Hi, the mountain crews we fly for want their own machine: a battery-powered folding six-rotor cargo drone that carries 14 kg of tools or medical stores up to a site. The usual load is a box up to 400 x 300 x 100 mm, strapped underneath, and the drone must land with it on. They want 12 minutes of hover fully loaded with a fifth of the battery left, and full thrust of at least 1.8 times the loaded weight for gusts. The pilot also needs steady video of the ground ahead and below.

Spread out, it has to work from a 2.2 m clearing. Folded, with its batteries in, it must slide into a van bay 850 x 850 mm and 750 mm high. Folding is done by hand, without tools, and nothing comes off. Two people lift it, so no more than 23 kg without cargo. It works from 0 to 40 °C and in light rain, and has to take 2 g knocks and landings with the cargo aboard.

We'll build about 60 a year. Please aim for €9,000 each in parts and labour. We're a small machining and printing shop with two people on assembly. There is money for four small, simple forming tools in all, so anything else has to come off the machines we have or out of a catalogue.

The designer's answer:

**1. The weight that the rotors must lift**

I budget 18 kg ready to fly. Metal fittings could bring that to an estimated 20.6 kg, so I size the lift for 20.6 + 14 = 34.6 kg. Hover then takes 34.6 x 9.81 / 6 = 57 N a rotor. The structure is sized for 120 N at each rotor.

**2. Six discs in a 2.2 m clearing**

- The rotors stand 680 mm from the centre and so 680 mm apart. Propellers of 620 mm leave 60 mm between discs and span 1,360 + 620 = 1,980 mm.
- Propellers of 500 mm would need about a quarter more power, and hover would fall from 13.3 to 10.7 minutes.
- Propellers of 693 mm with the same gap would span 2 x 753 + 693 = 2,199 mm and leave no room in the clearing.

**3. Direct drive, with torque in hand**

- Each rotor has a bought 62 x 22 outrunner kit without a gearbox. Hover needs about 1.63 N m at 4,430 rpm, against 1.8 N m continuous.
- At 6,300 rpm thrust is about 114 N and torque 1.63 x (6,300/4,430)² = 3.3 N m. The motor gives 3.9 N m for ten seconds.
- Two 6900 bearings carry the shaft. The lower one takes 120 N of lift and 30 N of preload, small beside its rating of about 2.7 kN.

**4. Four packs, two strings**

- Four packs of 21.6 V and 16 Ah hold 1.38 kWh. Hover takes about 5 kW, which gives 1.38 x 0.8 / 5 = 0.22 h, or 13 minutes.
- Two in series give 43.2 V and 116 A in hover, which one string can carry alone through its 180 A plugs. A single 21.6 V supply would double the current in every arm lead.

**5. Folding each arm over its neighbour**

- Arms that hang straight down would bring the pods' noses to 462 − 415 − 44.5 = 2.5 mm from the ground.
- Arms that fold flat about an upright pin would strike the next arm, at the same height.
- So the pin leans 16° and the arm turns 130°. Its tube then crosses about 58 mm above the next arm's axis, clear of the hinge fitting below it, and snaps into a clip there. The price is height: the folded drone is taller than the open one.
- The blades pivot. Before its arm folds, each pair is laid together and turned 40° off the tube, to pass the next pod.

**6. A lock that takes the lift**

- Peak lift bends the split by 120 N x 0.415 m = 50 N m. A toggle opposite the pin would hold the joint at one side, while lift bends it upward.
- A sleeve instead screws over the whole split on M40 x 1.5 and pulls the faces together. If it took all the bending, its weakest ring, 42.2 mm outside and 38.1 inside, would see 50,000 / 2,480 = 20 MPa.
- Five turns free it, and it slides back 42 mm in all. An O-ring brakes its last turns. The 5 mm pin guides the fold and carries the arm's weight while the sleeve is open.

**7. Arms and hub**

- The arms are stock carbon tubes, 30 x 27 mm. At the hub clamp they see 120 x 531 / 912 = 70 MPa, before the local rise at the dowel holes.
- Each root clamp grips 61 mm of tube. Its bolt rows are 53 mm apart, and the outer one takes 120 x 588 / 53 = 1.3 kN, shared by two M4 bolts.
- The hub plates are 2 and 1.5 mm 6061 sheet, 52 mm apart. Carbon laminate of the same thickness would save about 0.25 kg, but the cost aim decides for aluminium and the mass limit allows it.

**8. Blades**

A 39 g blade pulls 0.039 x 0.124 x 660² = 2.1 kN at peak speed. That is 21 MPa on average in a neck of about 100 mm². With bending I expect nearer 38 MPa, against about 100 for moist glass-filled nylon. At 40 °C and over many flights it bears less; how much is to be worked out before release. The 5 mm class 12.9 bolt is held above and below the blade. Bending governs it: 1,050 N x 4.4 mm / 12.3 mm³ = 380 MPa, against a yield of about 1,080.

**9. Packs, cargo and landing**

- Eight hexagon posts carry the battery tray and, below it, the cargo plate. Two box spars and a cross bar stiffen the thin plate.
- The spars' undersides are 121.5 mm above ground, so a 100 mm box clears it. The skids leave 365 mm between them for its 300 mm width.
- At 2 g sideways each lower post's joint, if both its ends stay square, sees 14 x 9.81 x 2 / 4 x 0.0605 = 4.2 N m. Its faces part at about 5.5. If the thin cargo plate lets the lower end turn, the upper one sees up to 8.3 and parts, so the plate's stiffness must be worked out or the posts braced.
- The legs splay 32° for a wide stance. At 2 g, 170 N on a foot would lever 45 N m into four M3 screws, so rails and skids tie the legs in both directions.

**10. Rain, heat, cables and camera**

- The hub has seals under the canopy and lid and water-repellent mesh behind its vents. Each potted speed controller sits in a gasketed bay, its upper face against the aluminium pod through a thermal pad.
- Two 12 AWG leads and a throttle pair run inside each arm. Their slack for the fold lies coiled in the inner tube, and printed liners cover the hinge's edges.
- The bought gimbal gives 0.04 N m an axis. Its 60 g of tilting and rolling parts, 10 mm out of balance, need 0.006. Four soft mounts of 0.6 N/mm under 120 g give 23 Hz, well below the rotors' 74 Hz in loaded hover.

**Making**

- The four tools are a blade mould for each hand, a mould for the rubber feet and a form for the canopy. At 720 blades a year the moulds earn their place.
- Laser-cut sheet: hub plates, tray, cargo plate, strap keepers. The camera bracket is also bent.
- Milled aluminium: root clamps, pods, leg mounts, tube joints, propeller hubs. The shapes leave cutter radii inside.
- Turned: hinge parts, sleeves, stator carriers, bell caps, shafts, posts.
- Printed ASA: transport clips, hub walls, hatch, pod covers, liners. It stands sun and 40 °C.
- Sawn stock: spars, cross bar, pack fences.
- Bought: carbon tubes, motor kits, bearings, speed controllers, packs, connectors, radios, autopilot, gimbal, screws.

**Assembly and service**

1. Build each motor, pod, hinge and arm on the bench. Dowels set every clamp on an arm, so the arms need no alignment jig.
2. Fit leg mounts, upper posts, pack sockets and power board to the lower plate.
3. Lay in the arms, plug them in, add the walls and close the upper plate.
4. Fit camera, legs, rails and skids, then tray, cargo plate and spars.
5. Fit autopilot, radios and canopy. Slide in the packs, and fit the propellers last.

An arm with its pod is the spare part. It comes out once the canopy, the upper plate and the upper half of its clamp are off.

**Check against the brief**

- 14 kg and 1.8 times the weight: 6 x 114 / 339 = 2.0 by calculation; to be tested on a thrust stand. Air a tenth thinner, as 1,000 m up, leaves 1.8, so I must ask how high your sites lie. Whether packs a fifth full still drive 6,300 rpm needs a sum too.
- 12 minutes: 13 calculated, without cold packs or thin air, which must be reckoned in; to be tested.
- 2.2 m clearing: met, 1.98 m.
- Van bay: laid out at about 750 x 720 x 667 mm; to be tested on the first folded drone.
- Folding by hand, nothing removed: met by the layout; the hand forces at sleeve and clip are to be tested.
- 23 kg: 18 budgeted, 20.6 at the heavy estimate; to be weighed.
- Box 400 x 300 x 100 mm: it fits, with 19 mm below it and its crossed straps on level ground; a hard landing with it is to be tested.
- Steady video: to be tested.
- 0 to 40 °C and light rain: to be tested. The motors are open below and rely on varnished windings.
- 2 g: to be tested. The post joints have the least margin, and the plate's stiffness is open.
- Four tools: met, 2 + 1 + 1 = 4. Whether you have the laser, brake, moulding press and vacuum former is still a question to you.
- €9,000: not costed; prices and assembly hours must be added up first. Sheet aluminium, stock tube, moulded blades and catalogue motors serve it.

Weak spots still open: hover uses 91% of the motors' continuous torque, whose rating at 40 °C the maker must give. At full thrust each string carries about 176 A through 180 A plugs, which leaves little for uneven sharing: unless the plugs and fuses are shown to bear more for those ten seconds, heavier ones are needed. The blades must be stowed before their arm folds. Only unplugging the packs isolates the drone; you have yet to say whether that will do.

design.py (build123d, millimetres) builds the pieces and their assembly, and ends with product, the parts list, where each made piece names the folder of its shop programs. Its other words: bodies: what moves as one, the first standing still; joins: how the copies of a body hold; joints: a tree, each at 0 in the pose drawn; stops: copies that meet at the end of a range; couples: gears, screws, belts and cables; cables: drawn only; order: each copy with the way it comes from, and how far; show: about six seconds of the product at work; bends: pressed aside as the other moves; carries: the load of its use; yearly: how many are made in a year; spec: the ratings, loads, sizes and flows of such a product; drives: what moves each axis; tools: tool points with their payload; balances: it walks, flies, swims or balances. Part 1 of 4:

FILE: design.py
"""Folding six-rotor cargo drone for 14 kg. The nose is the arm that points to -y."""

import math
from functools import cache

from build123d import *


# Layout
ARM_ANGLES = range(30, 390, 60)
ARM_Z = 462  # height of the arms' axes
ROTOR_R = 680
PROP_R = 310
ROTOR_POSES = (95, 89, 89, 85, 88, 89)  # each propeller, from its arm
CLOCKWISE = (True, False) * 3
SHEET, THIN_SHEET = 2, 1.5
LEAD_IN = 0.5
CLEAR = {2.2: 2.5, 2.9: 3.2, 3: 3.4, 4: 4.5, 5: 5.5}  # clearance holes
CLINCH_HOLE = 4.2  # for M3 self-clinching nuts
HEAD_ROOM = {2.2: 4.8, 2.9: 6, 3: 6.4}  # counterbores
SUNK_HEAD, COUNTERSINK_D = 6.72, 6.9  # ISO 10642, M3
PILOT = {2.2: 1.8, 2.9: 2.3}  # holes for thread-forming screws

# Hub
APOTHEM = 153  # twelve sides: six for the arms, six for the vents
HALF_GAP = 26  # from the arms' axes to each plate
LOWER_Z = ARM_Z - HALF_GAP - SHEET
UPPER_Z = ARM_Z + HALF_GAP
DECK_Z = UPPER_Z + THIN_SHEET
ACCESS = (144, 100)  # the power board comes out through it at a slant
DRAIN_R, DRAIN_D = 78, 4
DECK_WINDOW = [(68, 10, 6), (130, 36, 6)]  # one side of each window, which the aerials' leads pass
SPACERS_AT, SPACER_D, SPACER_L, SPACER_TAP = (141, 14), 6, 2 * HALF_GAP, 10
TUBE_D, TUBE_BORE = 30, 27  # all carbon tubes are ground to h9
DOWEL_D, DOWEL_L, DOWEL_SEAT = 3, 5, 3.03  # a dowel through the tube's wall clocks each clamp and fitting
END_GAP = 0.5  # a dowelled tube or socket stops this short of its shoulder, so that the dowel alone places it
DOWEL_R = 17.8  # from the tube's axis to the outer end of a dowel in a split clamp
CLAMP_XS = (92, 145)
CLAMP_W, CLAMP_T, CLAMP_BOLT_Y = 50, 8, 20
CLAMP_NOTCH, CLAMP_CHEEK = (28, 20), (17, 12)  # between its feet: width, floor; the cheeks that join its two ends: half width, height
PINCH = 0.3  # each half of a split clamp stops this short of the tube's axis
WALL_T, WALL_PLAY = 3, 0.2
WALL_LAP, WALL_BOSS, WALL_PANEL = 4, 10, 37  # how far a wall laps a clamp, the length of its screw boss, half its thin middle
VENT_STEPS, VENT_BOX, VENT_W = (-44, -29, -15, 15, 29, 44), (33, 20), 2.5
VENT_SCREEN, VENT_SCREEN_HOLE = (73, 49, 0.5), 13  # water-repellent mesh behind the slots passes air and keeps out rain and spray
CONTROL_ANGLES, VIDEO_ANGLES, VENT_ANGLES = (60, 300), (120, 240), (0, 180)
AERIAL_ANGLES = CONTROL_ANGLES + VIDEO_ANGLES
AERIAL_R, AERIAL_L, AERIAL_D, AERIAL_STUD = 184, 128, 10, 6

# Canopy and hatch
CANOPY_T = 1.6
SKIRT_Z, RIM_Z, EAVE_Z, CROWN_Z = 479, 487, 496, 525
SKIRT_DRAFT, SKIRT_PLAY, SKIRT_PAD = 3, 0.8, (7, 0.9)  # the skirt is screwed to pads on the walls
CROWN_APOTHEM, CROWN_R, EAVE_R = 105, 16, 2
DAIS_D, DAIS_H, DAIS_EDGE_R = 194, 2, 2  # the round step on which the hatch stands
RIM_NOTCH = 43  # half the width over which the skirt clears a vent
CANOPY_SEAL, CANOPY_SEAL_IN, CANOPY_SEAL_BITE = (3, 12), 0.4, 1.3  # keeps rain off the deck; the canopy squeezes it by a third, and it is drawn partly squeezed
CANOPY_SCREW_Y, CANOPY_SCREW_Z = 31, 483.5
CANOPY_HOLE_D = 104
HATCH, HATCH_R, HATCH_WALL = 124, 4, 2
HATCH_Z, TOP_Z, LID_T = CROWN_Z, 560, 3
HATCH_H = TOP_Z - LID_T - HATCH_Z
HATCH_SCREW, HATCH_BOSS = 50, (8, 10)
HATCH_RIM, HATCH_MOUTH, HATCH_LEDGE = 114, 106, (1.4, 1)  # the ledge for the seal: its depth under the lid, its thickness at the mouth
HATCH_SEAL = (HATCH_RIM - 0.4, HATCH_MOUTH + 0.4, 2)  # the lid squeezes it by 30%
HATCH_CABLE, HATCH_CABLE_D = (-43, 0), 15
RECEIVER_RIM, PRINT_PLAY = (1.6, 4), 0.4  # a notched rim centres the receiver and fixes its heading: wall, height
LID_SEAT, LID_PILOT_L = 1.2, 6.5
LID_SCREWS = [p for a in (-18, 18) for b in (-59, 59) for p in ((a, b), (b, a))]
NOSE_ROWS = ((0, 56, 17, 14, 39, 92), (12, 55, 15, 12, 31, 110), (22, 54, 10, 8, 19, 170), (30, 52, 3, 2.5, 4.5, 900))  # height, half width, depth at the side, corner, depth and radius of the bow
NOSE_SCREW_X, NOSE_SCREW_Z, NOSE_SEAT = 37, 13, 5
NOSE_HOLLOW = [(1, -1), (1, 25), (-7, 25), (-19, 11), (-24, -1)]
BUTTON_Z, BUTTON_D, BUTTON_L = 12, 12, 23  # safety button in the hatch's back

# Arm fold; its pieces lie along z from the split, with the pin along y
HINGE_X, HINGE_LEAN, FOLD = 265, 16, 130
FOLD_SWING = 40  # before an arm is folded its blades are laid together and turned this far off the tube, to pass the next pod
FITTING_D, FITTING_BORE = 34, 30.05
COLLAR_D, COLLAR_L = 38, 10
THREAD_D, THREAD_PITCH, THREAD_Z = 40, 1.5, (-20, -12.5)  # M40 x 1.5
FORK_L, FORK_FLOOR, CABLE_BORE = 62, 14, 16
BUSH_BORE, BUSH_MOUTH_R, BUSH_PLAY, BUSH_SHORT = 12, 1.5, 0.3, 0.3  # bonded liners keep the leads off the hinge's edges
BUSH_FLANGE = (29.4, 1.5)  # shut in between the fitting and the tube's end, it holds each liner both ways
PIN_X, PIN_D, PIN_L, PIN_SEAT, PIN_PLAY, PIN_SPOT_D, KNUCKLE_R = -13.2, 5, 18, 5.03, 0.1, 8, 5  # ISO 8734, m6, set in retaining compound so that the ears carry no hoop stress
TONGUE_W, FORK_SLOT, FORK_SLOT_DEPTH, RELIEF_X, RELIEF_R = 10, 10.2, 11.5, -6.5, 2.1
SPIGOT_END, SPIGOT_BORE, SPIGOT_FLOOR = 32, 24, FORK_FLOOR
DOWEL_Z, FORK_DOWEL_Z, SOCKET_DOWEL_Z, FITTING_DOWEL_R = 27, -33, 46, FITTING_D / 2 - 0.2  # into the tongue, the inner tube and the outer tube
SOCKET_START, SOCKET_END = COLLAR_L + END_GAP, 77
LUG_X, LUG_W, LUG_L, LUG_SCREW_X, LUG_SCREWS = 26.5, 13, 20, 21.5, (5.5, 14.5)
MILL_R = 4.2  # inside corners that an 8 mm cutter leaves
SLIT, SAW_D, SLIT_RUN, SAW_X = 1.2, 50, 20, 37.5
SLEEVE_Z, SLEEVE_D, SLEEVE_FLUTES = (-24, 15), 47, 14
FLUTE_R, FLUTE_AT = 4, 26
SLEEVE_TRAVEL = SOCKET_END - LUG_L - SLEEVE_Z[1]
RING_CORD, RING_GROOVE_D, RING_GROOVE_W = 2, 37, 3  # an O-ring 37 x 2 in the fork's thread relief brakes the sleeve over its last turns
RING_Z = THREAD_Z[0] - RING_GROOVE_W / 2
MINOR_D = THREAD_D - 1.6
FORK_PROFILE = [(FITTING_D / 2, -FORK_L), (FITTING_D / 2, SLEEVE_Z[0] - 3), (THREAD_D / 2, SLEEVE_Z[0]), (THREAD_D / 2, THREAD_Z[1] - 1),
                (COLLAR_D / 2, THREAD_Z[1]), (COLLAR_D / 2, 0)]
SLEEVE_OUTSIDE = [(21.5, SLEEVE_Z[0]), (SLEEVE_D / 2, -18), (SLEEVE_D / 2, -8), (22, -8), (22, -6), (23, -6), (23, 4), (19.5, SLEEVE_Z[1])]
SLEEVE_THREAD_END, SLEEVE_RELIEF_END, SLEEVE_RELIEF_D = -11, -8, 40.2  # the skirt that squeezes the O-ring has the relief's diameter
SLEEVE_LIP, SLEEVE_LAND = FITTING_D + 0.2, COLLAR_D + 0.1

# Transport clip, on each inner arm
CLIP_X, CLIP_HALF_W, CLIP_FLANGE, CLIP_SEAT = (158, 188), 29, 7, 4.5
CLIP_SCREWS = [(x, y) for x in (165, 181) for y in (-24, 24)]
CLIP_SIDE = [(158, PINCH), (188, PINCH), (188, 17), (216, 28, 30), (246, 37, 2), (246, 80, 2), (229, 78, 25), (208, 65, 60), (166, 31, 10), (158, 30)]
CLIP_PLAN = [(158, -18), (188, -18, 40), (248, 11, 7), (240, 33, 7), (188, 18, 40), (158, 18)]
CLIP_WALL = 2.4
CLIP_HOLLOW = [(162, 0), (184, 0), (184, 20), (191, 20), (191, 0), (218, 0), (218, 64), (210, 62), (166, 27), (162, 27)]  # open below
CLIP_DOWEL_X = sum(CLIP_X) / 2
JAW_AT, JAW_D, JAW_LEAD_IN = 232, 30.5, (9, 20)  # along the folded arm from its split; where the lower jaw begins to fall away, and at what angle
BUMPER, BUMPER_AT, BUMPER_BITE = (12, 10.1, 6), 13.3, 3  # a rubber lip in the upper jaw hooks behind the tube
SADDLE_FLANGE, SADDLE_R = 10, 19

# Pod, from the rotor's axis at the height of the arm's
POD_D, POD_Z = 70, (-8, 13)
POD_NOSE_X, POD_NOSE_W, POD_NOSE_BEVEL = 44.5, 40, 9
POD_TAIL_X, POD_NECK_X, POD_TUBE_X = -98, -36, -53
POD_CLAMP_W, POD_NECK_W, POD_BEVEL = 36, 42, 8.5
POD_EAR_Y, POD_EAR_T, POD_SCREW_Y, POD_SCREW_XS = 25.5, 5, 21.5, (-92, -83)
POD_FLUTES, POD_FLUTE_D = [(x, y) for x in (-53, -47, -41) for y in (-21.6, 21.6)], 4
POD_BAY_D, POD_BAY_NOSE, POD_BAY_Z, POD_LEDGE_Y, POD_LEDGE_Z = 66, 36.5, 9, 17.5, 3
POD_BOSS_Y, POD_PASSAGE_D, PHASE_AT, PHASE_HOLE_D = 29, 13, (-25, 9), 11
POD_RIB_Y, POD_BOSS_TAP, FOOT_SEAT_D, SHAFT_ROOM_D = 24, 7, 40.05, 14
POD_SIGHT_X, POD_SIGHT_D = -68, 3  # the pod's dowel stands opposite, in the base
POD_RIB_W, POD_BUSH_X, POD_BUSH_L, POD_BUSH_FLANGE = 12, -40, 8, (15, 1.5)  # the bush seals and grips the leads, and their pull seats its flange
SEAL_TIGHT = 1  # the rubber bushes are this much larger than their holes, which squeezes them by an eighth
ARM_LEAD, THROTTLE_LEAD, PHASE_LEAD = 4.2, 2, 2.4  # 12 AWG, a twisted pair, the sleeved ends of the windings
POD_LEADS = [(2.8, -1.4), (-2.8, -1.4), (0, 3.2)]  # plus, minus and throttle in the bush
COVER_Z, COVER_FOOT_D, COVER_T, COVER_SEAT, COVER_RIM = -15, 56, 1.6, 3, 1  # shallow, so that the next arm's tube folds past it
COVER_BOSS_D, COVER_COLLAR_D, GASKET_T, GASKET_GAP = 10.5, 5.6, 1.5, 1  # collars on the bosses stop the cover when its gasket is squeezed by a third
COVER_TOP = POD_Z[0] - GASKET_GAP
LENS_W, LENS_T, LENS_Z = 34, 4, (POD_Z[0], 1)
LAMP_BOARD, LAMP_X, LAMP_Z, LAMP_LEADS = (30, 11, 1), 31, -5.5, (11.8, 2.5)
LAMP_POST, LAMP_POST_Y = (5, 3, 5), 15.3  # two slotted posts on the cover hold the lamp board
ESC, ESC_X, ESC_EAR, ESC_SCREW_Y, ESC_TAP = (46, 34, 10), 4, (6.6, 2), 20.5, 5.5
HEAT_PAD_T, HEAT_PAD_GAP = 1, 0.8  # the controller's whole face lies on the pod through a squeezed pad, over the sunk motor screws
ESC_TOP = POD_BAY_Z - HEAT_PAD_GAP
ESC_BLOCK_X, ESC_BLOCK = 10, (10, 33, 10)  # the two sockets under the controller look toward the tube
ESC_SOCKET_Z, ESC_INLET_RISE = ESC_TOP - ESC[2] - ESC_BLOCK[2] / 2, 2.4  # the supply and throttle leads are potted into its back
PHASE_PLUG, PHASE_PLUG_IN, PHASE_PLUG_Y, PHASE_PITCH = (12, 20.4, 8.2), 7, 4.5, 6.2  # MR60
PLUG_STOP, PLUG_STOP_GAP = (2, 16, 4.2), 0.6  # a rib on the cover's floor keeps the phase plug in
SMALL_PLUG, SMALL_PLUG_IN, SMALL_PLUG_Y = (10, 6, 3.6), 4, -11.5  # for the lamp
PHASE_BUSH_FLANGE, PHASE_SPREAD = (12.6, 1), 2.2  # the bush seals round each phase lead

# Motor: a 62 x 22 outrunner of 24 slots and 28 poles
FOOT_Z, FOOT_D, MOTOR_SCREW_R = 12, 40, 14.5
STATOR_Z, STATOR_H, STATOR_D, STATOR_BORE, SLOTS = 18.5, 22, 62, 36, 24
POLES, AIR_GAP, MAGNET_T = 28, 0.4, 2
BELL_D, BELL_Z, BELL_SEAM, BELL_TOP = 70, 15, 43, 49
YOKE_BORE = STATOR_D + 2 * AIR_GAP + 2 * MAGNET_T
BEARING = (10, 22, 6)  # 6900-2RS with C3 clearance, since both rings of the lower one are pressed
BEARING_ZS = (15, 35.5)
CARRIER_TOP = BEARING_ZS[1] + BEARING[2]
BELL_BOSS_Z, BELL_ROOM = 42.5, (16, 31.5, 47.3)  # the room over the windings: from, to, ceiling
SHAFT_END, SHAFT_HEAD, SHAFT_PRESS, JOURNAL_D = 12.5, (14, 2), 0.03, BEARING[0] + 0.005  # the journal has the tolerance k5
SHAFT_BORE, SHAFT_BORE_TOP = 5, 46  # to save weight
SHIM_T, CIRCLIP_T, GROOVE_D, GROOVE_W = 0.5, 1, 9.6, 1.1  # DIN 471
GROOVE_TOP = BEARING_ZS[0] - SHIM_T
CARRIER_OUTSIDE = [(FOOT_D / 2 - 0.5, FOOT_Z), (FOOT_D / 2, FOOT_Z + 0.5), (FOOT_D / 2, STATOR_Z), (STATOR_BORE / 2 - 0.02, STATOR_Z),
                   (STATOR_BORE / 2 - 0.02, CARRIER_TOP - 0.5), (STATOR_BORE / 2 - 0.52, CARRIER_TOP)]
CARRIER_WAIST, CARRIER_TAP, SEAT_LEAD_IN, SEAT_D = 18, 7, 0.3, BEARING[1] - 0.01  # the lower seat, which takes the thrust, has the tolerance M6
SLIDING_SEAT_D = BEARING[1] + 0.02  # G6: the upper bearing slides until a wave washer has set the preload, and retaining compound then keeps its ring from creeping round
PRELOAD_WASHER, PRELOAD_H = (21.6, 17.8, 0.3), 1.2  # 30 N at this height
BEARING_SPACER = (13, BEARING[0] + 0.1, BEARING_ZS[1] - BEARING_ZS[0] - BEARING[2])  # between the inner rings
CARRIER_HOLES, CARRIER_HOLE_D = 8, 4  # to save weight
BELL_SHOULDER_D = 13.5
BELL_PORTS, BELL_PORT_W, BELL_PORT_TOP = 12, 10, 46.5  # the rim's posts are a fan, which draws air up through the windings

# Propeller
PIVOT_R, PIVOT_D, PIVOT_THREAD, PIVOT_HEAD = 25, 5, 5, (9, 4)
PIVOT_SEAT, PIVOT_SINK = PIVOT_D + 0.03, 2  # the shoulder stands in the hub, so that the thread bears no bending
HUB_T, HUB_D, HUB_BAR, HUB_SCREW_R = 7.5, 32, 15, 11.5
HUB_BORE, BRIDGE_W, BRIDGE_RECESS, BRIDGE_NOTCH_D = SHAFT_HEAD[0] + 0.1, 16, (36, 6.6, 0.8), 4.4  # the notches let a key reach the hub screws
WASHER, WASHER_T, ROOT_H, ROOT_D, ROOT_EDGE_R, BRIDGE_T = (10, 5.3), 1, 10, 24, 2, 2.3
ROOT_RAMP = [(2, ROOT_H / 2), (6, 3.1), (ROOT_D, 2.5)]  # the eye's faces fall toward the neck, which keeps the wall even
ROOT_BUSH_D, ROOT_BUSH_BORE = 12, PIVOT_D + 0.1  # a knurled, hard-anodised bush is moulded in: it spreads the bolt's pull over the eye and takes the washers' pressure
ROOT_BUSH_WAIST = (10, 3)  # the nylon fills this groove, which holds the blade at its height: diameter, width
BLADE_Z = BELL_TOP + HUB_T + WASHER_T + ROOT_H / 2
WAVE_T, WAVE_GAP = 0.5, 0.7  # a wave washer DIN 137, drawn flat, gives the blade its friction under the bridge
SHOULDER_L = PIVOT_SINK + WASHER_T + ROOT_H + WAVE_GAP + BRIDGE_T
BLADE_ROWS = (  # radius, leading edge, trailing edge, pitch angle, thickness, camber as a share of the thickness; about 8 inches of pitch
    (27, -10.5, 10.5, 0, 6.2, 0), (36, -11, 12, 3, 6.2, 0.02), (44, -11.5, 16, 10, 6.2, 0.1), (53, -12.5, 21, 16, 6, 0.17), (64, -14, 26.5, 20, 5.7, 0.24),
    (78, -15.5, 29.5, 20, 5, 0.3), (100, -17, 27, 17.5, 4.5, 0.35), (160, -18, 19.5, 12.5, 3.4, 0.35), (230, -15.5, 13.5, 8.5, 2.7, 0.35), (280, -12, 10.5, 7, 2.1, 0.35),
    (298, -9.5, 9, 6.5, 1.8, 0.35), (306, -6.5, 6.5, 6.5, 1.6, 0.35), (PROP_R, -2.5, 3, 6.5, 1.4, 0.35))
TRAILING_T = 0.8
CONING = 1.8  # the blade rises so that its spinning pull offsets the bending by its lift
BLADE_FOLD = (-141, 121)  # to where the blade meets the bridge and the hub

# Landing gear; lengths run down the leg from the lower plate
LEG_ANGLES, LEG_SPLAY, LEG_TOP_R = (56, 124, 236, 304), 32, 110
LEG_D, LEG_BORE, LEG_L, LEG_START, SKID_AT = 18, 15, 478, 20, 439
MOUNT_BORE = LEG_D + 0.05
FOOT_R, FOOT_TOP_R, FOOT_GRIP = 14, 12, 0.2
FOOT_FLOOR = [(6, -3), (4, -7), (0, -8.5)]  # inside, under the leg's end
FOOT_AT = (LOWER_Z - FOOT_R) / math.cos(math.radians(LEG_SPLAY))
MOUNT_T, MOUNT_L, MOUNT_HALF_W, MOUNT_BAR, MOUNT_WEB = 22, 72, 26, 16, 5
MOUNT_SCREWS = [(x, y) for x in (-3, 9) for y in (-21, 21)]  # outward and across
MOUNT_GUSSET_END, MOUNT_STOCK, MOUNT_TAP = -52, 8, 7
MOUNT_PINCH, MOUNT_LUG_T, MOUNT_SAW = (15.5, -66), 12, (30, -60)
SHELL_R, BRANCH_R, SHELL_FLANGE, SHELL_SCREW, SHELL_EDGE = 11, 10.5, 5, 15.5, 20
SHELL_LUG_L, SHELL_CORNER_R, SHELL_ROOT_R, SHELL_TIP_SCREW, TEE_ROOT_SCREW = 16, 4, 3.2, 7, 27
TEE_SPAN, TEE_BRANCH = (-30, 30), 52
CORNER_SPAN, CORNER_BRANCH, CORNER_SCREWS = (-17, 48), 62, [(16.5, 8), (16.5, -10)]  # two screws beside the branch, from the span's ends
BRANCH_START = 16  # from the leg's axis to the end of a rail or skid
FOOT_L = FOOT_AT - SKID_AT + CORNER_SPAN[0] - 0.5

# Battery tray and cargo plate
PACK, PACK_XS = (66, 210, 88), (-99, -33, 33, 99)  # each case holds 24 upright cells of size 21700 in three staggered rows, 59 x 184 x 71, under its board
PACK_END = (52, 72, 3)
TRAY_Z, TRAY_HALF, TRAY_ROOT, TRAY_TONGUE = 269, 150, 92, (68, 173)
TRAY_TOP = TRAY_Z + SHEET
RAIL_CLIP_X, RAIL_CLIP_W, RAIL_CLIP_T, RAIL_CLIP_LINER = 55, 12, 0.8, 1.5  # P-clips 18 x 12 beside the tees keep the tray from swaying
RAIL_CLIP_HOLE, RAIL_CLIP_SCREW, RAIL_CLIP_END, RAIL_CLIP_BEND, RAIL_CLIP_RUBBER = 5.3, 15, 21, 1.5, (14.4, 297)  # the rubber: width and arc; its lips are left off
RAIL_CLIP_SHUT = 2 * RAIL_CLIP_T + 0.02  # over both legs
RAIL_DROP = LEG_D / 2 + RAIL_CLIP_LINER + RAIL_CLIP_T
RAIL_AT = (LOWER_Z - TRAY_Z + RAIL_DROP) / math.cos(math.radians(LEG_SPLAY))
TRAY_WINDOW, TRAY_WINDOW_X = (116, 158, 14), 63
PAD, PAD_Y = (266, 24, 2), 92
PACK_Z = TRAY_TOP + PAD[2]
POST_AT, POST_AF, POST_THREAD = (42, 130), 8, 5  # hexagon bar, which a spanner holds
POSTS = [(x * POST_AT[0], y * POST_AT[1]) for x in (-1, 1) for y in (-1, 1)]
FENCE, FENCE_L, FENCE_Y = (30, 12, 1.5), 280, PACK[1] / 2 + 1.5
FENCE_PAD = (PAD[0], 8, 2)  # foam on each fence takes up the packs' tolerance
FENCE_SCREWS = [(x, y) for x in (-128, 128) for y in (-124, 124)]  # the fences stiffen the tray
PACK_STRAP_W, WEBBING_T = 50, 1.2
CARGO_TOP, CARGO_HALF = 148, (152, 202)
CARGO_Z = CARGO_TOP - THIN_SHEET
SPAR, SPAR_L, SPAR_ACCESS_D = (15, 25, 1), 370, 10  # two box tubes run under the posts to the long strap's anchors, and the cargo bears on them
CROSS_BAR, CROSS_BAR_L, CROSS_BAR_PLAY = (25, 10, 1.5), 294, 0.2  # a third lies in their notches and carries the cross strap's anchors
BOX_CORNER_R = 0.5  # as extruded
CARGO_EDGE = [(CARGO_HALF[0], 170, 25), (126, CARGO_HALF[1], 25), (66, CARGO_HALF[1], 30), (50, 196, 30), (28, CARGO_HALF[1], 20)]  # a quarter of the outline
CARGO_TRIANGLE, CARGO_SLOT, CARGO_SLOT_AT, CARGO_HOLES = [(136, 52), (136, 95), (95, 95)], (34, 5), (90, 66), [(96, 132), (96, 148)]
CARGO_WINDOW, CARGO_WINDOW_Y = (136, 80, 16), 46
STRAP_W, STRAP_END, KEEPER, KEEPER_IN, KEEPER_SCREW = 30, 10, (44, 14), 14, 9
TAIL_KEEPER = (78, -184)
BUCKLE, BUCKLE_IN, BUCKLE_SCREW, BUCKLE_CHEEK, BUCKLE_CAM_D, STRAP_TAIL = (52, 24, 1.5), 14, 21.5, (2, 13), 9, 170  # cam buckles on the far sides draw the straps tight
UPPER_POST_L = LOWER_Z - (TRAY_TOP + FENCE[2])
LOWER_POST_L = TRAY_Z - CARGO_TOP
POST_TAP, STUD_L = 13, 25

# Electrics
VOLTS = 43.2  # two packs in series
BOARD_APOTHEM, BOARD_T, BOARD_HOLE_D, STANDOFF_L, STANDOFF_AF = 68, 2, 3.2, 12, 5.5
BOARD_HOLES = [(x, y) for x in (-30, 30) for y in (-52, 52)]
BOARD_Z = LOWER_Z + SHEET + STANDOFF_L
BOARD_TOP = BOARD_Z + BOARD_T
OUTPUT_R, OUTPUT_PITCH, OUTPUT_BODY, OUTPUT_PLUG_L = 55, 7.2, (10, 15.6, 8.2), 16  # XT60
INPUT_HOLE, OUTPUT_HOLE = 5, 2.7
INPUT_XS = (48.5, 62)  # the solder lands of each string, plus and minus
PORT_R, PORT_ANGLE, CAMERA_PORT_R = 50, 60, 29  # the sockets of the 5 V and 12 V supplies
SOCKET_AT, SOCKET_BODY, SOCKET_SCREW, SOCKET_PITCH, SOCKET_H, PLUG_H = (110, 12), (34, 16), 22, 18, 18, 24  # QS10
SOCKET_PLAY, SOCKET_MOUTH, PLUG_GRIP = 0.4, (30, 12), 0.02
SOCKETS = [(x * SOCKET_AT[0], y * SOCKET_AT[1]) for x in (-1, 1) for y in (-1, 1)]
DAMPER_D, DAMPER_H, DAMPER_END, DAMPER_WALL = 14, 12, (8, 1.5), 1  # four of them carry the controller at 25 Hz and the camera at 23; the rotors turn at 57 to 105 Hz
FC, FC_TRAY, FC_DAMPERS = (46, 64, 17), (56, 132), [(x, y) for x in (-20, 20) for y in (-58, 58)]
FC_TRAY_Z, FC_POCKET, FC_PLAY, FC_CORNER = DECK_Z + DAMPER_H, 0.5, 0.3, 4  # the pocket fixes the controller's heading
FC_Z = FC_TRAY_Z + SHEET - FC_POCKET
FC_PLUG, FC_PLUG_IN, FC_PLUG_Z, FC_SIDE_YS, FC_BACK_XS = (7, 13, 5), 3, 7, (-20, 0, 20), (-10, 10)
RADIO, RADIO_X = (58, 44, 14), 99
RECEIVER_D, RECEIVER_H, RECEIVER_OUTLET = 60, 16, (4, 8, 12)
GROMMET_AT, GROMMET_HOLE, GROMMET_BORE, GROMMET_LIP = (-28, -73), 12, 8, (16, 2)  # the cable tie that takes the leads' pull inside it is left off

# Camera
GIMBAL_Y, GIMBAL_Z = -205, 388
GIMBAL_DAMPERS = [(x, y) for x in (-19, 19) for y in (-21, 21)]
CAMERA_Y, CAMERA_Z = -6, -58
BRACKET_W, BRACKET_T, BRACKET_R = 52, 3, 4.5
BRACKET_ZS = (LOWER_Z - BRACKET_T / 2, GIMBAL_Z + DAMPER_H + BRACKET_T / 2)
BRACKET_LINE = [(-106, BRACKET_ZS[0]), (-135, BRACKET_ZS[0], BRACKET_R), (-171, BRACKET_ZS[1], BRACKET_R), (-234, BRACKET_ZS[1])]
BRACKET_SCREWS = [(-16, -117), (16, -117)]
BRACKET_WINDOW = (20, 24, 5)

UP = (Align.CENTER, Align.CENTER, Align.MIN)
DOWN = (Align.CENTER, Align.CENTER, Align.MAX)


def turn(point, degrees):
    c, s = math.cos(math.radians(degrees)), math.sin(math.radians(degrees))
    return (point[0] * c - point[1] * s, point[0] * s + point[1] * c)


def cross_of(radius):
    """Four places on a circle, between the axes."""
    return [turn((radius, 0), a) for a in (45, 135, 225, 315)]


def outline(points):
    """A flat outline through (x, y) or (x, y, corner radius)."""
    if sum(a[0] * b[1] - a[1] * b[0] for a, b in zip(points, [*points[1:], points[0]])) < 0:
        points = points[::-1]
    corners = []
    for before, (x, y, *radius), after in zip([points[-1], *points], points, [*points[1:], points[0]]):
        back, on = (Vector(p[0] - x, p[1] - y).normalized() for p in (before, after))
        setback = radius[0] / math.tan(math.radians(back.get_angle(on) / 2)) if radius else 0
        corners.append((Vector(x, y) + back * setback, Vector(x, y) + on * setback, -back))
    with BuildSketch(mode=Mode.PRIVATE) as sketch:
        with BuildLine():
            for (start, end, tangent), following in zip(corners, [*corners[1:], corners[0]]):
                if start != end:
                    TangentArc(start, end, tangent=tangent)
                if end != following[0]:
                    Line(end, following[0])
        make_face()
    return sketch.sketch


def mirrored(half, axis=0):
    """An outline's points, then their mirror images (axis 0: in x, axis 1: in y)."""
    return [*half, *((-p[0], *p[1:]) if axis == 0 else (p[0], -p[1], *p[2:]) for p in half[::-1] if p[axis])]


def ribbon(line, thickness):
    """The section of a strip whose middle follows (u, v) or (u, v, bend radius)."""
    ways = [Vector(b[0] - a[0], b[1] - a[1]).normalized() for a, b in zip(line, line[1:])]
    sides = []
    for side in (thickness / 2, -thickness / 2):
        row = []
        for p, a, b in zip(line, [ways[0], *ways], [*ways, ways[-1]]):
            out = Vector(-a.Y - b.Y, a.X + b.X) * (side / (1 + a.dot(b)))
            bend = (p[2] - side * math.copysign(1, a.cross(b).Z),) if len(p) == 3 else ()
            row.append((p[0] + out.X, p[1] + out.Y, *bend))
        sides.append(row)
    return outline(sides[0] + sides[1][::-1])


def half_section(points):
    """The half section (radius, z) of a turned piece."""
    return Plane.XZ * outline(points)


def dodecagon(apothem, z=0):
    return Pos(0, 0, z) * outline([turn((apothem / math.cos(math.radians(15)), 0), a) for a in range(15, 360, 30)])


def drill(points, d, z0, z1, plane=Plane.XY):
    """Holes along a plane's normal, from z0 to z1."""
    with Locations(*[plane.location * Pos(x, y, z0) for x, y in points]):
        Cylinder(d / 2, z1 - z0, align=UP, mode=Mode.SUBTRACT)


def block(xs, ys, zs, mode=Mode.ADD):
    with Locations((xs[0], ys[0], zs[0])):
        Box(xs[1] - xs[0], ys[1] - ys[0], zs[1] - zs[0], align=Align.MIN, mode=mode)


def rod(points, d, z0, z1, plane=Plane.XY):
    with Locations(*[plane.location * Pos(x, y, z0) for x, y in points]):
        Cylinder(d / 2, z1 - z0, align=UP)


CENTRE = [(0, 0)]
ALONG_X = Plane.YZ  # points are (y, z)
ALONG_Y = Plane.ZX  # points are (z, x)

# Frames that the pieces are placed in
ARMS = [Rot(0, 0, a) * Pos(0, 0, ARM_Z) for a in ARM_ANGLES]
HINGE = Pos(HINGE_X, 0, 0) * Rot(-HINGE_LEAN, 0, 0) * Plane.YZ.location
FOLDED = Rot(0, 0, 60) * HINGE * Pos(PIN_X, 0, 0) * Rot(0, -FOLD, 0) * Pos(-PIN_X, 0, 0)  # the next arm, folded, seen from this one
LEGS = [Rot(0, 0, a) * Plane((LEG_TOP_R, 0, LOWER_Z), x_dir=(0, 1, 0), z_dir=(math.cos(math.radians(LEG_SPLAY)), 0, math.sin(math.radians(LEG_SPLAY)))).location for a in LEG_ANGLES]
MOUNT_TOP = Plane((0, 0, 0), x_dir=(0, *turn((0, 1), LEG_SPLAY)), z_dir=(0, *turn((1, 0), LEG_SPLAY)))  # the lower plate, seen from a leg


def on_leg(leg, down):
    return (leg * Pos(0, -down, 0)).position


LEG_UP = (on_leg(LEGS[0], 0) - on_leg(LEGS[0], 1))
TEE_ANGLE, CORNER_ANGLE = (math.degrees(math.acos(-v)) for v in (LEG_UP.X, LEG_UP.Y))  # from the leg to the rail and to the skid
RAIL_L = 2 * (on_leg(LEGS[0], RAIL_AT).X - BRANCH_START)
SKID_L = 2 * (on_leg(LEGS[0], SKID_AT).Y - BRANCH_START)


# Hub

CLAMP_BOLTS = [turn((x, y), a) for a in ARM_ANGLES for x in CLAMP_XS for y in (-CLAMP_BOLT_Y, CLAMP_BOLT_Y)]
MOUNT_BOLTS = [turn((LEG_TOP_R + x, y), a) for a in LEG_ANGLES for x, y in MOUNT_SCREWS]
SPACERS = [turn(SPACERS_AT, a + 30) for a in ARM_ANGLES]
SOCKET_BOLTS = [(x + d, y) for x, y in SOCKETS for d in (-SOCKET_SCREW, SOCKET_SCREW)]


def make_lower_plate():
    with BuildPart() as plate:
        extrude(dodecagon(APOTHEM), SHEET)
        drill(CLAMP_BOLTS, CLEAR[4], 0, SHEET)
        drill(POSTS, CLEAR[POST_THREAD], 0, SHEET)
        drill(MOUNT_BOLTS + SPACERS + BOARD_HOLES + SOCKET_BOLTS, CLEAR[3], 0, SHEET)
        drill(BRACKET_SCREWS, CLINCH_HOLE, 0, SHEET)
        drill([turn((DRAIN_R, 0), a) for a in ARM_ANGLES], DRAIN_D, 0, SHEET)
        drill([GROMMET_AT], GROMMET_HOLE, 0, SHEET)
        with BuildSketch():
            with Locations(*SOCKETS):
                RectangleRounded(SOCKET_BODY[0] + SOCKET_PLAY, SOCKET_BODY[1] + SOCKET_PLAY, 1)
        extrude(amount=SHEET, mode=Mode.SUBTRACT)
    return plate.part


def make_upper_plate():
    with BuildPart() as plate:
        extrude(dodecagon(APOTHEM), THIN_SHEET)
        drill(CLAMP_BOLTS, CLEAR[4], 0, THIN_SHEET)
        with BuildSketch():
            SlotOverall(*ACCESS)
        extrude(amount=THIN_SHEET, mode=Mode.SUBTRACT)
        drill(FC_DAMPERS, CLINCH_HOLE, 0, THIN_SHEET)
        drill(SPACERS, CLEAR[3], 0, THIN_SHEET)
        for a in AERIAL_ANGLES:
            extrude(Rot(0, 0, a) * outline(mirrored(DECK_WINDOW, 1)), THIN_SHEET, mode=Mode.SUBTRACT)
    return plate.part


CLAMP_HALF_L = (CLAMP_XS[1] - CLAMP_XS[0] + CLAMP_T) / 2
CLAMP_WAIST = CLAMP_HALF_L - CLAMP_T
CLAMP_HOLES = [(x * (CLAMP_HALF_L - CLAMP_T / 2), y * CLAMP_BOLT_Y) for x in (-1, 1) for y in (-1, 1)]
CLAMP_DOWEL = (CLAMP_HALF_L - CLAMP_T / 2, 0)


def clamp_plan():
    quarter = [(CLAMP_HALF_L, CLAMP_W / 2, 0.5), (CLAMP_WAIST, CLAMP_W / 2, 0.5), (CLAMP_WAIST, CLAMP_CHEEK[0], MILL_R)]
    return outline(mirrored(mirrored(quarter, 0), 1))


def root_clamp(hole, dowel):
    """Half of the split clamp on an inner arm, along x; z runs from the tube's axis to a hub plate."""
    with BuildPart() as clamp:
        extrude(Pos(0, 0, PINCH) * clamp_plan(), HALF_GAP - PINCH)
        block((-CLAMP_WAIST, CLAMP_WAIST), (-CLAMP_W, CLAMP_W), (CLAMP_CHEEK[1], HALF_GAP), Mode.SUBTRACT)
        block((-CLAMP_HALF_L, CLAMP_HALF_L), (-CLAMP_NOTCH[0] / 2, CLAMP_NOTCH[0] / 2), (CLAMP_NOTCH[1], HALF_GAP), Mode.SUBTRACT)
        drill(CENTRE, TUBE_D, -CLAMP_HALF_L, CLAMP_HALF_L, ALONG_X)
        drill(CLAMP_HOLES, hole, 0, HALF_GAP)
        if dowel:
            drill([CLAMP_DOWEL], DOWEL_SEAT, 0, HALF_GAP)
    return clamp.part


def make_lower_clamp():
    return root_clamp(CLEAR[4], dowel=True)


def make_upper_clamp():
    return root_clamp(4, dowel=False)


def side_wall(aerial):
    """Closes the hub between two arms; each end forks over a root clamp."""
    front, back, side = CLAMP_XS[1] + CLAMP_T / 2 + WALL_PLAY, CLAMP_XS[1] - CLAMP_T / 2 - WALL_PLAY, CLAMP_W / 2 + WALL_PLAY
    fork = [(APOTHEM, WALL_LAP - side), (front, WALL_LAP - side), (front, -side), (back, -side), (back, WALL_T - side), (back - WALL_T, WALL_T - side), (back - WALL_T, -WALL_BOSS - side)]
    height = HALF_GAP - WALL_PLAY / 2
    with BuildPart() as wall:
        half = [(APOTHEM, APOTHEM * math.tan(math.radians(15))), *(turn(p, 30) for p in fork), (APOTHEM - WALL_T, WALL_PANEL)]
        extrude(outline(mirrored(half, 1)), height, both=True)
        with BuildSketch(ALONG_X.offset(APOTHEM - WALL_T - 1)):
            for step in VENT_STEPS:
                y0, y1 = max(-VENT_BOX[0], -VENT_BOX[1] - step), min(VENT_BOX[0], VENT_BOX[1] - step)
                with Locations(((y0 + y1) / 2, (y0 + y1) / 2 + step)):
                    SlotCenterToCenter((y1 - y0) * math.sqrt(2), VENT_W, rotation=45)
        extrude(amount=WALL_T + 1, mode=Mode.SUBTRACT)
        for way in (-1, 1):
            screw, face = [(-way * CANOPY_SCREW_Y, CANOPY_SCREW_Z - ARM_Z)], ALONG_X.rotated((0, 0, way * 30))
            rod(screw, SKIRT_PAD[0], APOTHEM - 1, APOTHEM + SKIRT_PAD[1], face)
            drill(screw, PILOT[2.9], APOTHEM - WALL_BOSS, APOTHEM + SKIRT_PAD[1], face)
        if aerial:
            drill(CENTRE, AERIAL_STUD + 0.4, APOTHEM - WALL_T, APOTHEM, ALONG_X)
    return wall.part


def make_aerial_wall():
    return side_wall(True)


def make_vent_wall():
    return side_wall(False)


def make_vent_screen():
    with BuildPart() as screen:
        with BuildSketch():
            RectangleRounded(*VENT_SCREEN[:2], 2)
            Circle(VENT_SCREEN_HOLE / 2, mode=Mode.SUBTRACT)
        extrude(amount=VENT_SCREEN[2])
    return screen.part


def skirt_apothem(z):
    """The inside of the canopy's skirt."""
    return APOTHEM + SKIRT_PLAY + (DECK_Z - z) * math.tan(math.radians(SKIRT_DRAFT))


def canopy_body(wall, bottom):
    """The twelve-sided cone with its round step; wall 0 is the canopy's inside."""
    top, rim = CROWN_Z - CANOPY_T + wall, DAIS_D / 2 + 0.4 * (wall - CANOPY_T)
    crown = top - DAIS_H
    eave = EAVE_Z + 0.65 * wall
    with BuildPart() as body:
        loft([dodecagon(skirt_apothem(bottom) + wall, bottom), dodecagon(skirt_apothem(eave) + wall, eave), dodecagon(CROWN_APOTHEM + 0.25 * wall, crown)], ruled=True)
        level = body.edges().filter_by(Plane.XY)
        fillet(level.filter_by_position(Axis.Z, crown - 0.1, crown + 0.1), CROWN_R + wall)
        level = body.edges().filter_by(Plane.XY)
        fillet(level.filter_by_position(Axis.Z, eave - 0.1, eave + 0.1), EAVE_R + wall)
        revolve(half_section([(0, crown), (rim + DAIS_H, crown), (rim, top, DAIS_EDGE_R + wall), (0, top)]), Axis.Z)
    return body.part


HATCH_SCREWS = [(x, y) for x in (-HATCH_SCREW, HATCH_SCREW) for y in (-HATCH_SCREW, HATCH_SCREW)]


def make_canopy():
    with BuildPart() as canopy:
        add(canopy_body(CANOPY_T, SKIRT_Z))
        add(canopy_body(0, SKIRT_Z - 1), mode=Mode.SUBTRACT)
        with Locations(*[Rot(0, 0, a + 30) * Pos(APOTHEM, 0, RIM_Z) for a in ARM_ANGLES]):
            Box(20, 2 * RIM_NOTCH, 20, align=DOWN, mode=Mode.SUBTRACT)
        for a in ARM_ANGLES:
            drill([(y, CANOPY_SCREW_Z) for y in (-CANOPY_SCREW_Y, CANOPY_SCREW_Y)], CLEAR[2.9], APOTHEM - 2, APOTHEM + 5, ALONG_X.rotated((0, 0, a)))
        drill(CENTRE, CANOPY_HOLE_D, CROWN_Z - 3, CROWN_Z)
        drill(HATCH_SCREWS, CLEAR[2.9], CROWN_Z - 3, CROWN_Z)
    return canopy.part


def make_canopy_seal():
    with BuildPart() as seal:
        extrude(dodecagon(APOTHEM - CANOPY_SEAL_IN, DECK_Z), CANOPY_SEAL[1])
        extrude(dodecagon(APOTHEM - CANOPY_SEAL_IN - CANOPY_SEAL[0], DECK_Z), CANOPY_SEAL[1], mode=Mode.SUBTRACT)
        add(canopy_body(CANOPY_SEAL_BITE, SKIRT_Z), mode=Mode.INTERSECT)
    return seal.part


def make_hatch_seal():
    outside, inside, thickness = HATCH_SEAL
    with BuildPart() as seal:
        with BuildSketch():
            RectangleRounded(outside, outside, HATCH_R)
            RectangleRounded(inside, inside, HATCH_R - HATCH_WALL, mode=Mode.SUBTRACT)
        extrude(amount=thickness)
    return seal.part


def make_hatch():
    inside, under, (boss, boss_top) = HATCH / 2 - HATCH_WALL, HATCH_H - sum(HATCH_LEDGE), HATCH_BOSS
    nose_screws = [(NOSE_SCREW_Z, x) for x in (-NOSE_SCREW_X, NOSE_SCREW_X)]
    with BuildPart() as hatch:
        with BuildSketch():
            RectangleRounded(HATCH, HATCH, HATCH_R)
        extrude(amount=HATCH_H)
        for z, width in ((HATCH_WALL, 2 * inside), (under - inside + HATCH_MOUTH / 2, 2 * inside), (under, HATCH_MOUTH), (HATCH_H, HATCH_MOUTH)):
            with BuildSketch(Plane.XY.offset(z)):
                RectangleRounded(width, width, HATCH_R - HATCH_WALL)
        loft(ruled=True, mode=Mode.SUBTRACT)
        with BuildSketch(Plane.XY.offset(HATCH_H)):
            RectangleRounded(HATCH_RIM, HATCH_RIM, HATCH_R)
        extrude(amount=-HATCH_LEDGE[0], mode=Mode.SUBTRACT)
        seat, (wall, rim) = RECEIVER_D + PRINT_PLAY, RECEIVER_RIM
        with BuildSketch(Plane.XY.offset(HATCH_WALL)):
            Circle(seat / 2 + wall)
            Circle(seat / 2, mode=Mode.SUBTRACT)
            Rectangle(seat, RECEIVER_OUTLET[1] + PRINT_PLAY, align=(Align.MAX, Align.CENTER), mode=Mode.SUBTRACT)
        extrude(amount=rim)
        rod(HATCH_SCREWS, boss, 1, boss_top)
        for z, x in nose_screws:
            block((x - boss / 2, x + boss / 2), (-inside - 1, boss - inside), (1, z + boss / 2))
        drill(LID_SCREWS, PILOT[2.2], HATCH_H - LID_PILOT_L, HATCH_H)
        drill(HATCH_SCREWS, PILOT[2.9], 0, boss_top - 1.5)
        drill(nose_screws, PILOT[2.9], -HATCH / 2, boss - inside - 1, ALONG_Y)
        drill([(BUTTON_Z, 0)], BUTTON_D + 0.2, inside - 1, HATCH / 2, ALONG_Y)
        drill([HATCH_CABLE], HATCH_CABLE_D, 0, HATCH_WALL)
    return hatch.part


def make_hatch_lid():
    with BuildPart() as lid:
        with BuildSketch():
            RectangleRounded(HATCH, HATCH, HATCH_R)
        extrude(amount=LID_T)
        chamfer(lid.edges().group_by(Axis.Z)[-1], LEAD_IN)
        drill(LID_SCREWS, CLEAR[2.2], 0, LID_T)
        with BuildSketch(Plane.XY.offset(LID_SEAT)):
            for x, y in LID_SCREWS:
                across = abs(x) > abs(y)
                with Locations((x + math.copysign(2, x) * across, y + math.copysign(2, y) * (not across))):
                    SlotCenterToCenter(4, HEAD_ROOM[2.2], rotation=0 if across else 90)
        extrude(amount=LID_T, mode=Mode.SUBTRACT)
    return lid.part


def make_hatch_nose():
    """The sloping cover in front of the hatch, whose face lies at y = 0."""
    def row(z, half, side, corner, depth, bow):
        return Pos(0, 0, z) * outline(mirrored([(half, 0), (half, -side, corner), (0, -depth, bow)]))

    screws = [(NOSE_SCREW_Z, x) for x in (-NOSE_SCREW_X, NOSE_SCREW_X)]
    with BuildPart() as nose:
        loft([row(*r) for r in NOSE_ROWS])
        with BuildSketch(Plane.YZ):
            Polygon(*NOSE_HOLLOW, align=None)
        extrude(amount=NOSE_SCREW_X - HATCH_BOSS[0], both=True, mode=Mode.SUBTRACT)
        drill(screws, CLEAR[2.9], -NOSE_SEAT, 0, ALONG_Y)
        drill(screws, HEAD_ROOM[2.9], -40, -NOSE_SEAT, ALONG_Y)
    return nose.part


# Arm

INNER_TUBE_X = CLAMP_XS[0] - CLAMP_T / 2
INNER_TUBE_L = HINGE_X - FORK_FLOOR - BUSH_FLANGE[1] - END_GAP - INNER_TUBE_X
OUTER_TUBE_Z = SPIGOT_END + BUSH_FLANGE[1] + END_GAP
OUTER_TUBE_L = ROTOR_R + POD_TUBE_X - END_GAP - HINGE_X - OUTER_TUBE_Z


def arm_tube(length, holes):
    """A tube along z with dowel holes (z, angle from y) that are drilled in one jig."""
    with BuildPart() as part:
        Cylinder(TUBE_D / 2, length, align=UP)
        drill(CENTRE, TUBE_BORE, 0, length)
        for z, angle in holes:
            drill([(z, 0)], DOWEL_SEAT, 0, TUBE_D, ALONG_Y.rotated((0, 0, angle)))
    return part.part


def make_inner_tube():
    return arm_tube(INNER_TUBE_L, [(x - INNER_TUBE_X, angle) for x, angle in ((CLAMP_XS[1], 180), (CLIP_DOWEL_X, 180), (HINGE_X + FORK_DOWEL_Z, -HINGE_LEAN))])


def make_outer_tube():
    return arm_tube(OUTER_TUBE_L, [(SOCKET_DOWEL_Z - OUTER_TUBE_Z, 0), (ROTOR_R + POD_SIGHT_X - HINGE_X - OUTER_TUBE_Z, 180 + HINGE_LEAN)])


def jaw_place():
    """Where the next arm lies in the clip: z along its tube, x the way it leaves."""
    at, along = (FOLDED * Pos(0, 0, JAW_AT)).position, Plane(FOLDED).z_dir
    return Plane(at, x_dir=Plane(FOLDED).x_dir, z_dir=along)


BUMPER_PLACE = jaw_place().location * Pos(BUMPER_AT, TUBE_D / 2 - BUMPER_BITE + BUMPER[2], 0) * Rot(-90, 0, 0)


def clip_hollow():
    with BuildPart() as hollow:
        extrude(Plane.XZ * outline(CLIP_HOLLOW), 40, both=True)
        extrude(offset(outline(CLIP_PLAN), -CLIP_WALL, mode=Mode.PRIVATE), 90, mode=Mode.INTERSECT)
        drill(CENTRE, JAW_D + 3 * CLIP_WALL, -50, 50, jaw_place())
    return hollow.part


def make_transport_clip():
    jaw, half, (straight, fall) = jaw_place(), JAW_D / 2, JAW_LEAD_IN
    mouth = [(0, -half), (straight, -half), (JAW_D, (straight - JAW_D) * math.tan(math.radians(fall)) - half), (JAW_D, half), (0, half)]
    with BuildPart() as clip:
        extrude(Plane.XZ * outline(CLIP_SIDE), 40, both=True)
        extrude(outline(CLIP_PLAN), 90, mode=Mode.INTERSECT)
        block(CLIP_X, (-CLIP_HALF_W, CLIP_HALF_W), (PINCH, CLIP_FLANGE))
        add(clip_hollow(), mode=Mode.SUBTRACT)
        drill(CENTRE, TUBE_D, CLIP_X[0], CLIP_X[1] + 1, ALONG_X)
        drill(CENTRE, JAW_D, -50, 50, jaw)
        extrude(jaw * outline(mouth), 50, both=True, mode=Mode.SUBTRACT)
        drill(CENTRE, BUMPER[0] + PRINT_PLAY, -BUMPER[2], 0, Plane(BUMPER_PLACE))
        drill(CLIP_SCREWS, CLEAR[2.9], 0, CLIP_FLANGE)
        drill(CLIP_SCREWS, HEAD_ROOM[2.9], CLIP_SEAT, CLIP_FLANGE)
    return clip.part

def make_clip_bumper():
    with BuildPart() as bumper:
        Cone(BUMPER[1] / 2, BUMPER[0] / 2, BUMPER[2], align=DOWN)
    return bumper.part


def make_clip_saddle():
    with BuildPart() as saddle:
        rod(CENTRE, 2 * SADDLE_R, *CLIP_X, ALONG_X)
        block(CLIP_X, (-CLIP_HALF_W, CLIP_HALF_W), (-SADDLE_FLANGE, 0))
        block(CLIP_X, (-CLIP_HALF_W, CLIP_HALF_W), (-PINCH, SADDLE_R), Mode.SUBTRACT)
        drill(CENTRE, TUBE_D, *CLIP_X, ALONG_X)
        drill(CLIP_SCREWS, PILOT[2.9], -SADDLE_FLANGE, 0)
        drill([(CLIP_DOWEL_X, 0)], DOWEL_D + PRINT_PLAY / 2, -SADDLE_R, 0)
    return saddle.part


def pinch_lug(end):
    """The section of a fitting where its lug is."""
    with BuildSketch(Plane.XY.offset(end)) as lug:
        Circle(FITTING_D / 2)
        Rectangle(LUG_X, LUG_W, align=(Align.MIN, Align.CENTER))
        fillet(lug.vertices().group_by(Axis.X)[-1], 2)
        fillet(lug.vertices().filter_by(lambda v: 10 < v.X < FITTING_D / 2 and abs(v.Y) > 1), MILL_R)
    return lug.sketch


def slit_lug(end, way):
    screws = [(end + way * z, LUG_SCREW_X) for z in LUG_SCREWS]
    with Locations(ALONG_Y.location * Pos(end + way * SLIT_RUN, SAW_X)):
        Cylinder(SAW_D / 2, SLIT, mode=Mode.SUBTRACT)
    with Locations(ALONG_Y.location * Pos(end + way * (SLIT_RUN - 1) / 2, SAW_X)):
        Box(SLIT_RUN + 1, SAW_D, SLIT, mode=Mode.SUBTRACT)
    drill(screws, CLEAR[3], 0, LUG_W / 2, ALONG_Y)
    drill(screws, 3, -LUG_W / 2, 0, ALONG_Y)


def make_hinge_fork():
    with BuildPart() as fork:
        revolve(half_section([(0, -FORK_L), *FORK_PROFILE, (COLLAR_D / 2, KNUCKLE_R), (0, KNUCKLE_R)]), Axis.Z)
        ears = [(0, -30), (0, PIN_X - KNUCKLE_R), (KNUCKLE_R, PIN_X - KNUCKLE_R, KNUCKLE_R), (KNUCKLE_R, PIN_X + KNUCKLE_R, KNUCKLE_R), (0, PIN_X + KNUCKLE_R), (0, 30), (9, 30), (9, -30)]
        extrude(ALONG_Y * outline(ears), 30, both=True, mode=Mode.SUBTRACT)
        extrude(pinch_lug(-FORK_L), LUG_L)
        revolve(half_section([(0, -FORK_L), (FITTING_BORE / 2 + LEAD_IN, -FORK_L), (FITTING_BORE / 2, LEAD_IN - FORK_L), (FITTING_BORE / 2, -FORK_FLOOR),
                              (CABLE_BORE / 2, -FORK_FLOOR), (CABLE_BORE / 2, 9), (0, 9)]), Axis.Z, mode=Mode.SUBTRACT)
        block((-25, 0), (-FORK_SLOT / 2, FORK_SLOT / 2), (-FORK_SLOT_DEPTH, 9), Mode.SUBTRACT)
        drill([(0, PIN_X)], PIN_SEAT, -20, 20, ALONG_Y)
        drill([(0, PIN_X)], PIN_SPOT_D, PIN_L / 2, 20, ALONG_Y)
        drill([(FORK_DOWEL_Z, 0)], DOWEL_SEAT, 0, 20, ALONG_Y)
        with BuildSketch(Plane.XZ):
            with Locations((RING_GROOVE_D / 2, RING_Z)):
                Rectangle(RING_CORD, RING_GROOVE_W, align=(Align.MIN, Align.CENTER))
        revolve(axis=Axis.Z, mode=Mode.SUBTRACT)
        slit_lug(-FORK_L, 1)
    return fork.part


def make_hinge_tongue():
    with BuildPart() as tongue:
        revolve(half_section([(CABLE_BORE / 2, 0), (COLLAR_D / 2, 0), (COLLAR_D / 2, COLLAR_L), (TUBE_D / 2, COLLAR_L), (TUBE_D / 2, SPIGOT_END - LEAD_IN), (TUBE_D / 2 - LEAD_IN, SPIGOT_END),
                              (SPIGOT_BORE / 2, SPIGOT_END), (SPIGOT_BORE / 2, SPIGOT_FLOOR), (CABLE_BORE / 2, SPIGOT_FLOOR)]), Axis.Z)
        block((-25, PIN_X - KNUCKLE_R), (-9, 9), (0, COLLAR_L), Mode.SUBTRACT)
        for side in (-1, 1):
            relief = [(-COLLAR_D, side * TONGUE_W / 2), (RELIEF_X, side * TONGUE_W / 2, RELIEF_R), (RELIEF_X, side * COLLAR_D), (-COLLAR_D, side * COLLAR_D)]
            extrude(outline(relief), COLLAR_L, mode=Mode.SUBTRACT)
        rod([(0, PIN_X)], 2 * KNUCKLE_R, -TONGUE_W / 2, TONGUE_W / 2, ALONG_Y)
        drill([(0, PIN_X)], PIN_D + PIN_PLAY, -9, 9, ALONG_Y)
        drill([(0, DOWEL_Z)], DOWEL_SEAT, 0, 20, ALONG_X)
    return tongue.part


def make_arm_socket():
    with BuildPart() as socket:
        revolve(half_section([(0, SOCKET_START), (FITTING_D / 2 - LEAD_IN, SOCKET_START), (FITTING_D / 2, SOCKET_START + LEAD_IN), (FITTING_D / 2, SOCKET_END), (0, SOCKET_END)]), Axis.Z)
        extrude(pinch_lug(SOCKET_END), -LUG_L)
        revolve(half_section([(0, SOCKET_START), (FITTING_BORE / 2, SOCKET_START), (FITTING_BORE / 2, SOCKET_END - LEAD_IN), (FITTING_BORE / 2 + LEAD_IN, SOCKET_END), (0, SOCKET_END)]), Axis.Z, mode=Mode.SUBTRACT)
        drill([(0, DOWEL_Z)], DOWEL_SEAT, 0, 20, ALONG_X)
        drill([(SOCKET_DOWEL_Z, 0)], DOWEL_SEAT, 0, 20, ALONG_Y)
        slit_lug(SOCKET_END, -1)
    return socket.part


def liner(depth):
    """A flanged liner whose flange bears at z = 0, this far from the split."""
    outside, bore, (flange, t), tip = (CABLE_BORE - BUSH_PLAY) / 2, BUSH_BORE / 2, BUSH_FLANGE, depth - BUSH_SHORT
    with BuildPart() as bush:
        revolve(half_section([(bore + t, -t), (flange / 2, -t), (flange / 2, 0), (outside, 0), (outside, tip), (bore, tip, BUSH_MOUTH_R), (bore, 0)]), Axis.Z)
    return bush.part


def make_hinge_bush():
    return liner(FORK_FLOOR)


def make_tongue_bush():
    return liner(SPIGOT_END)


def make_lock_sleeve():
    lip, land, relief, mouth = SLEEVE_LIP / 2, SLEEVE_LAND / 2, SLEEVE_RELIEF_D / 2, SLEEVE_Z[0]
    inside = [(lip, SLEEVE_Z[1]), (lip, COLLAR_L), (land, COLLAR_L), (land, SLEEVE_RELIEF_END), (relief, SLEEVE_RELIEF_END), (relief, SLEEVE_THREAD_END), (THREAD_D / 2, SLEEVE_THREAD_END),
              (THREAD_D / 2, THREAD_Z[0]), (relief, THREAD_Z[0]), (relief, mouth + 2 * LEAD_IN), (relief + LEAD_IN, mouth)]
    with BuildPart() as sleeve:
        revolve(half_section(SLEEVE_OUTSIDE + inside), Axis.Z)
        drill([turn((FLUTE_AT, 0), 360 * k / SLEEVE_FLUTES) for k in range(SLEEVE_FLUTES)], 2 * FLUTE_R, *SLEEVE_Z)
    return sleeve.part


# Pod

POD_SCREWS = [(x, y) for x in POD_SCREW_XS for y in (-POD_SCREW_Y, POD_SCREW_Y)]
POD_BOSSES = [(0, -POD_BOSS_Y), (0, POD_BOSS_Y)]
ESC_SCREWS = [(0, -ESC_SCREW_Y), (0, ESC_SCREW_Y)]
POD_EAR_END = POD_SCREW_XS[1] + 4
POD_EARS = [(POD_TAIL_X, POD_EAR_Y, 4), (POD_EAR_END + 1, POD_EAR_Y, 4), (POD_EAR_END + 5, POD_CLAMP_W / 2, MILL_R)]
POD_CAP_END = POD_NECK_X - 0.5
LAMP_SLOT_W = LENS_W + 0.4


def pod_plan(tail):
    """The drum with its nose and neck, and with the clamp's lower half behind them if asked."""
    neck = [(POD_NECK_X, POD_NECK_W / 2), (0, POD_NECK_W / 2)]
    clamp = [*POD_EARS, (POD_TUBE_X - 12, POD_CLAMP_W / 2, 5), (POD_TUBE_X - 6, POD_NECK_W / 2, 5), neck[1]]
    with BuildSketch() as plan:
        Circle(POD_D / 2)
        Rectangle(POD_NOSE_X, POD_NOSE_W, align=(Align.MIN, Align.CENTER))
        add(outline(mirrored(clamp if tail else neck, 1)))
        fillet(plan.vertices().group_by(Axis.X)[-1], 2)
        fillet(plan.vertices().filter_by(lambda v: 20 < abs(v.X) < POD_D / 2 and abs(v.Y) > 1), 5)
    return plan.sketch


def pod_bay(rib_y):
    """The room for the speed controller, between two ribs that end at rib_y."""
    with BuildSketch() as bay:
        Circle(POD_BAY_D / 2)
        RectangleRounded(POD_BAY_NOSE, LAMP_SLOT_W - 2, MILL_R, align=(Align.MIN, Align.CENTER))
        with Locations((0, -POD_D / 2), (0, POD_D / 2)):
            RectangleRounded(POD_RIB_W, POD_D - 2 * rib_y, 2, mode=Mode.SUBTRACT)
        fillet(bay.vertices().filter_by(lambda v: abs(v.Y) > POD_BAY_D / 2 - 2), MILL_R)
    return bay.sketch


def clamp_section(side):
    """Half of the eight-sided tube clamp, above (1) or below (-1) the tube."""
    half = POD_CLAMP_W / 2
    return outline(mirrored([(half, side * PINCH), (half, side * (half - POD_BEVEL)), (half - POD_BEVEL, side * half)]))
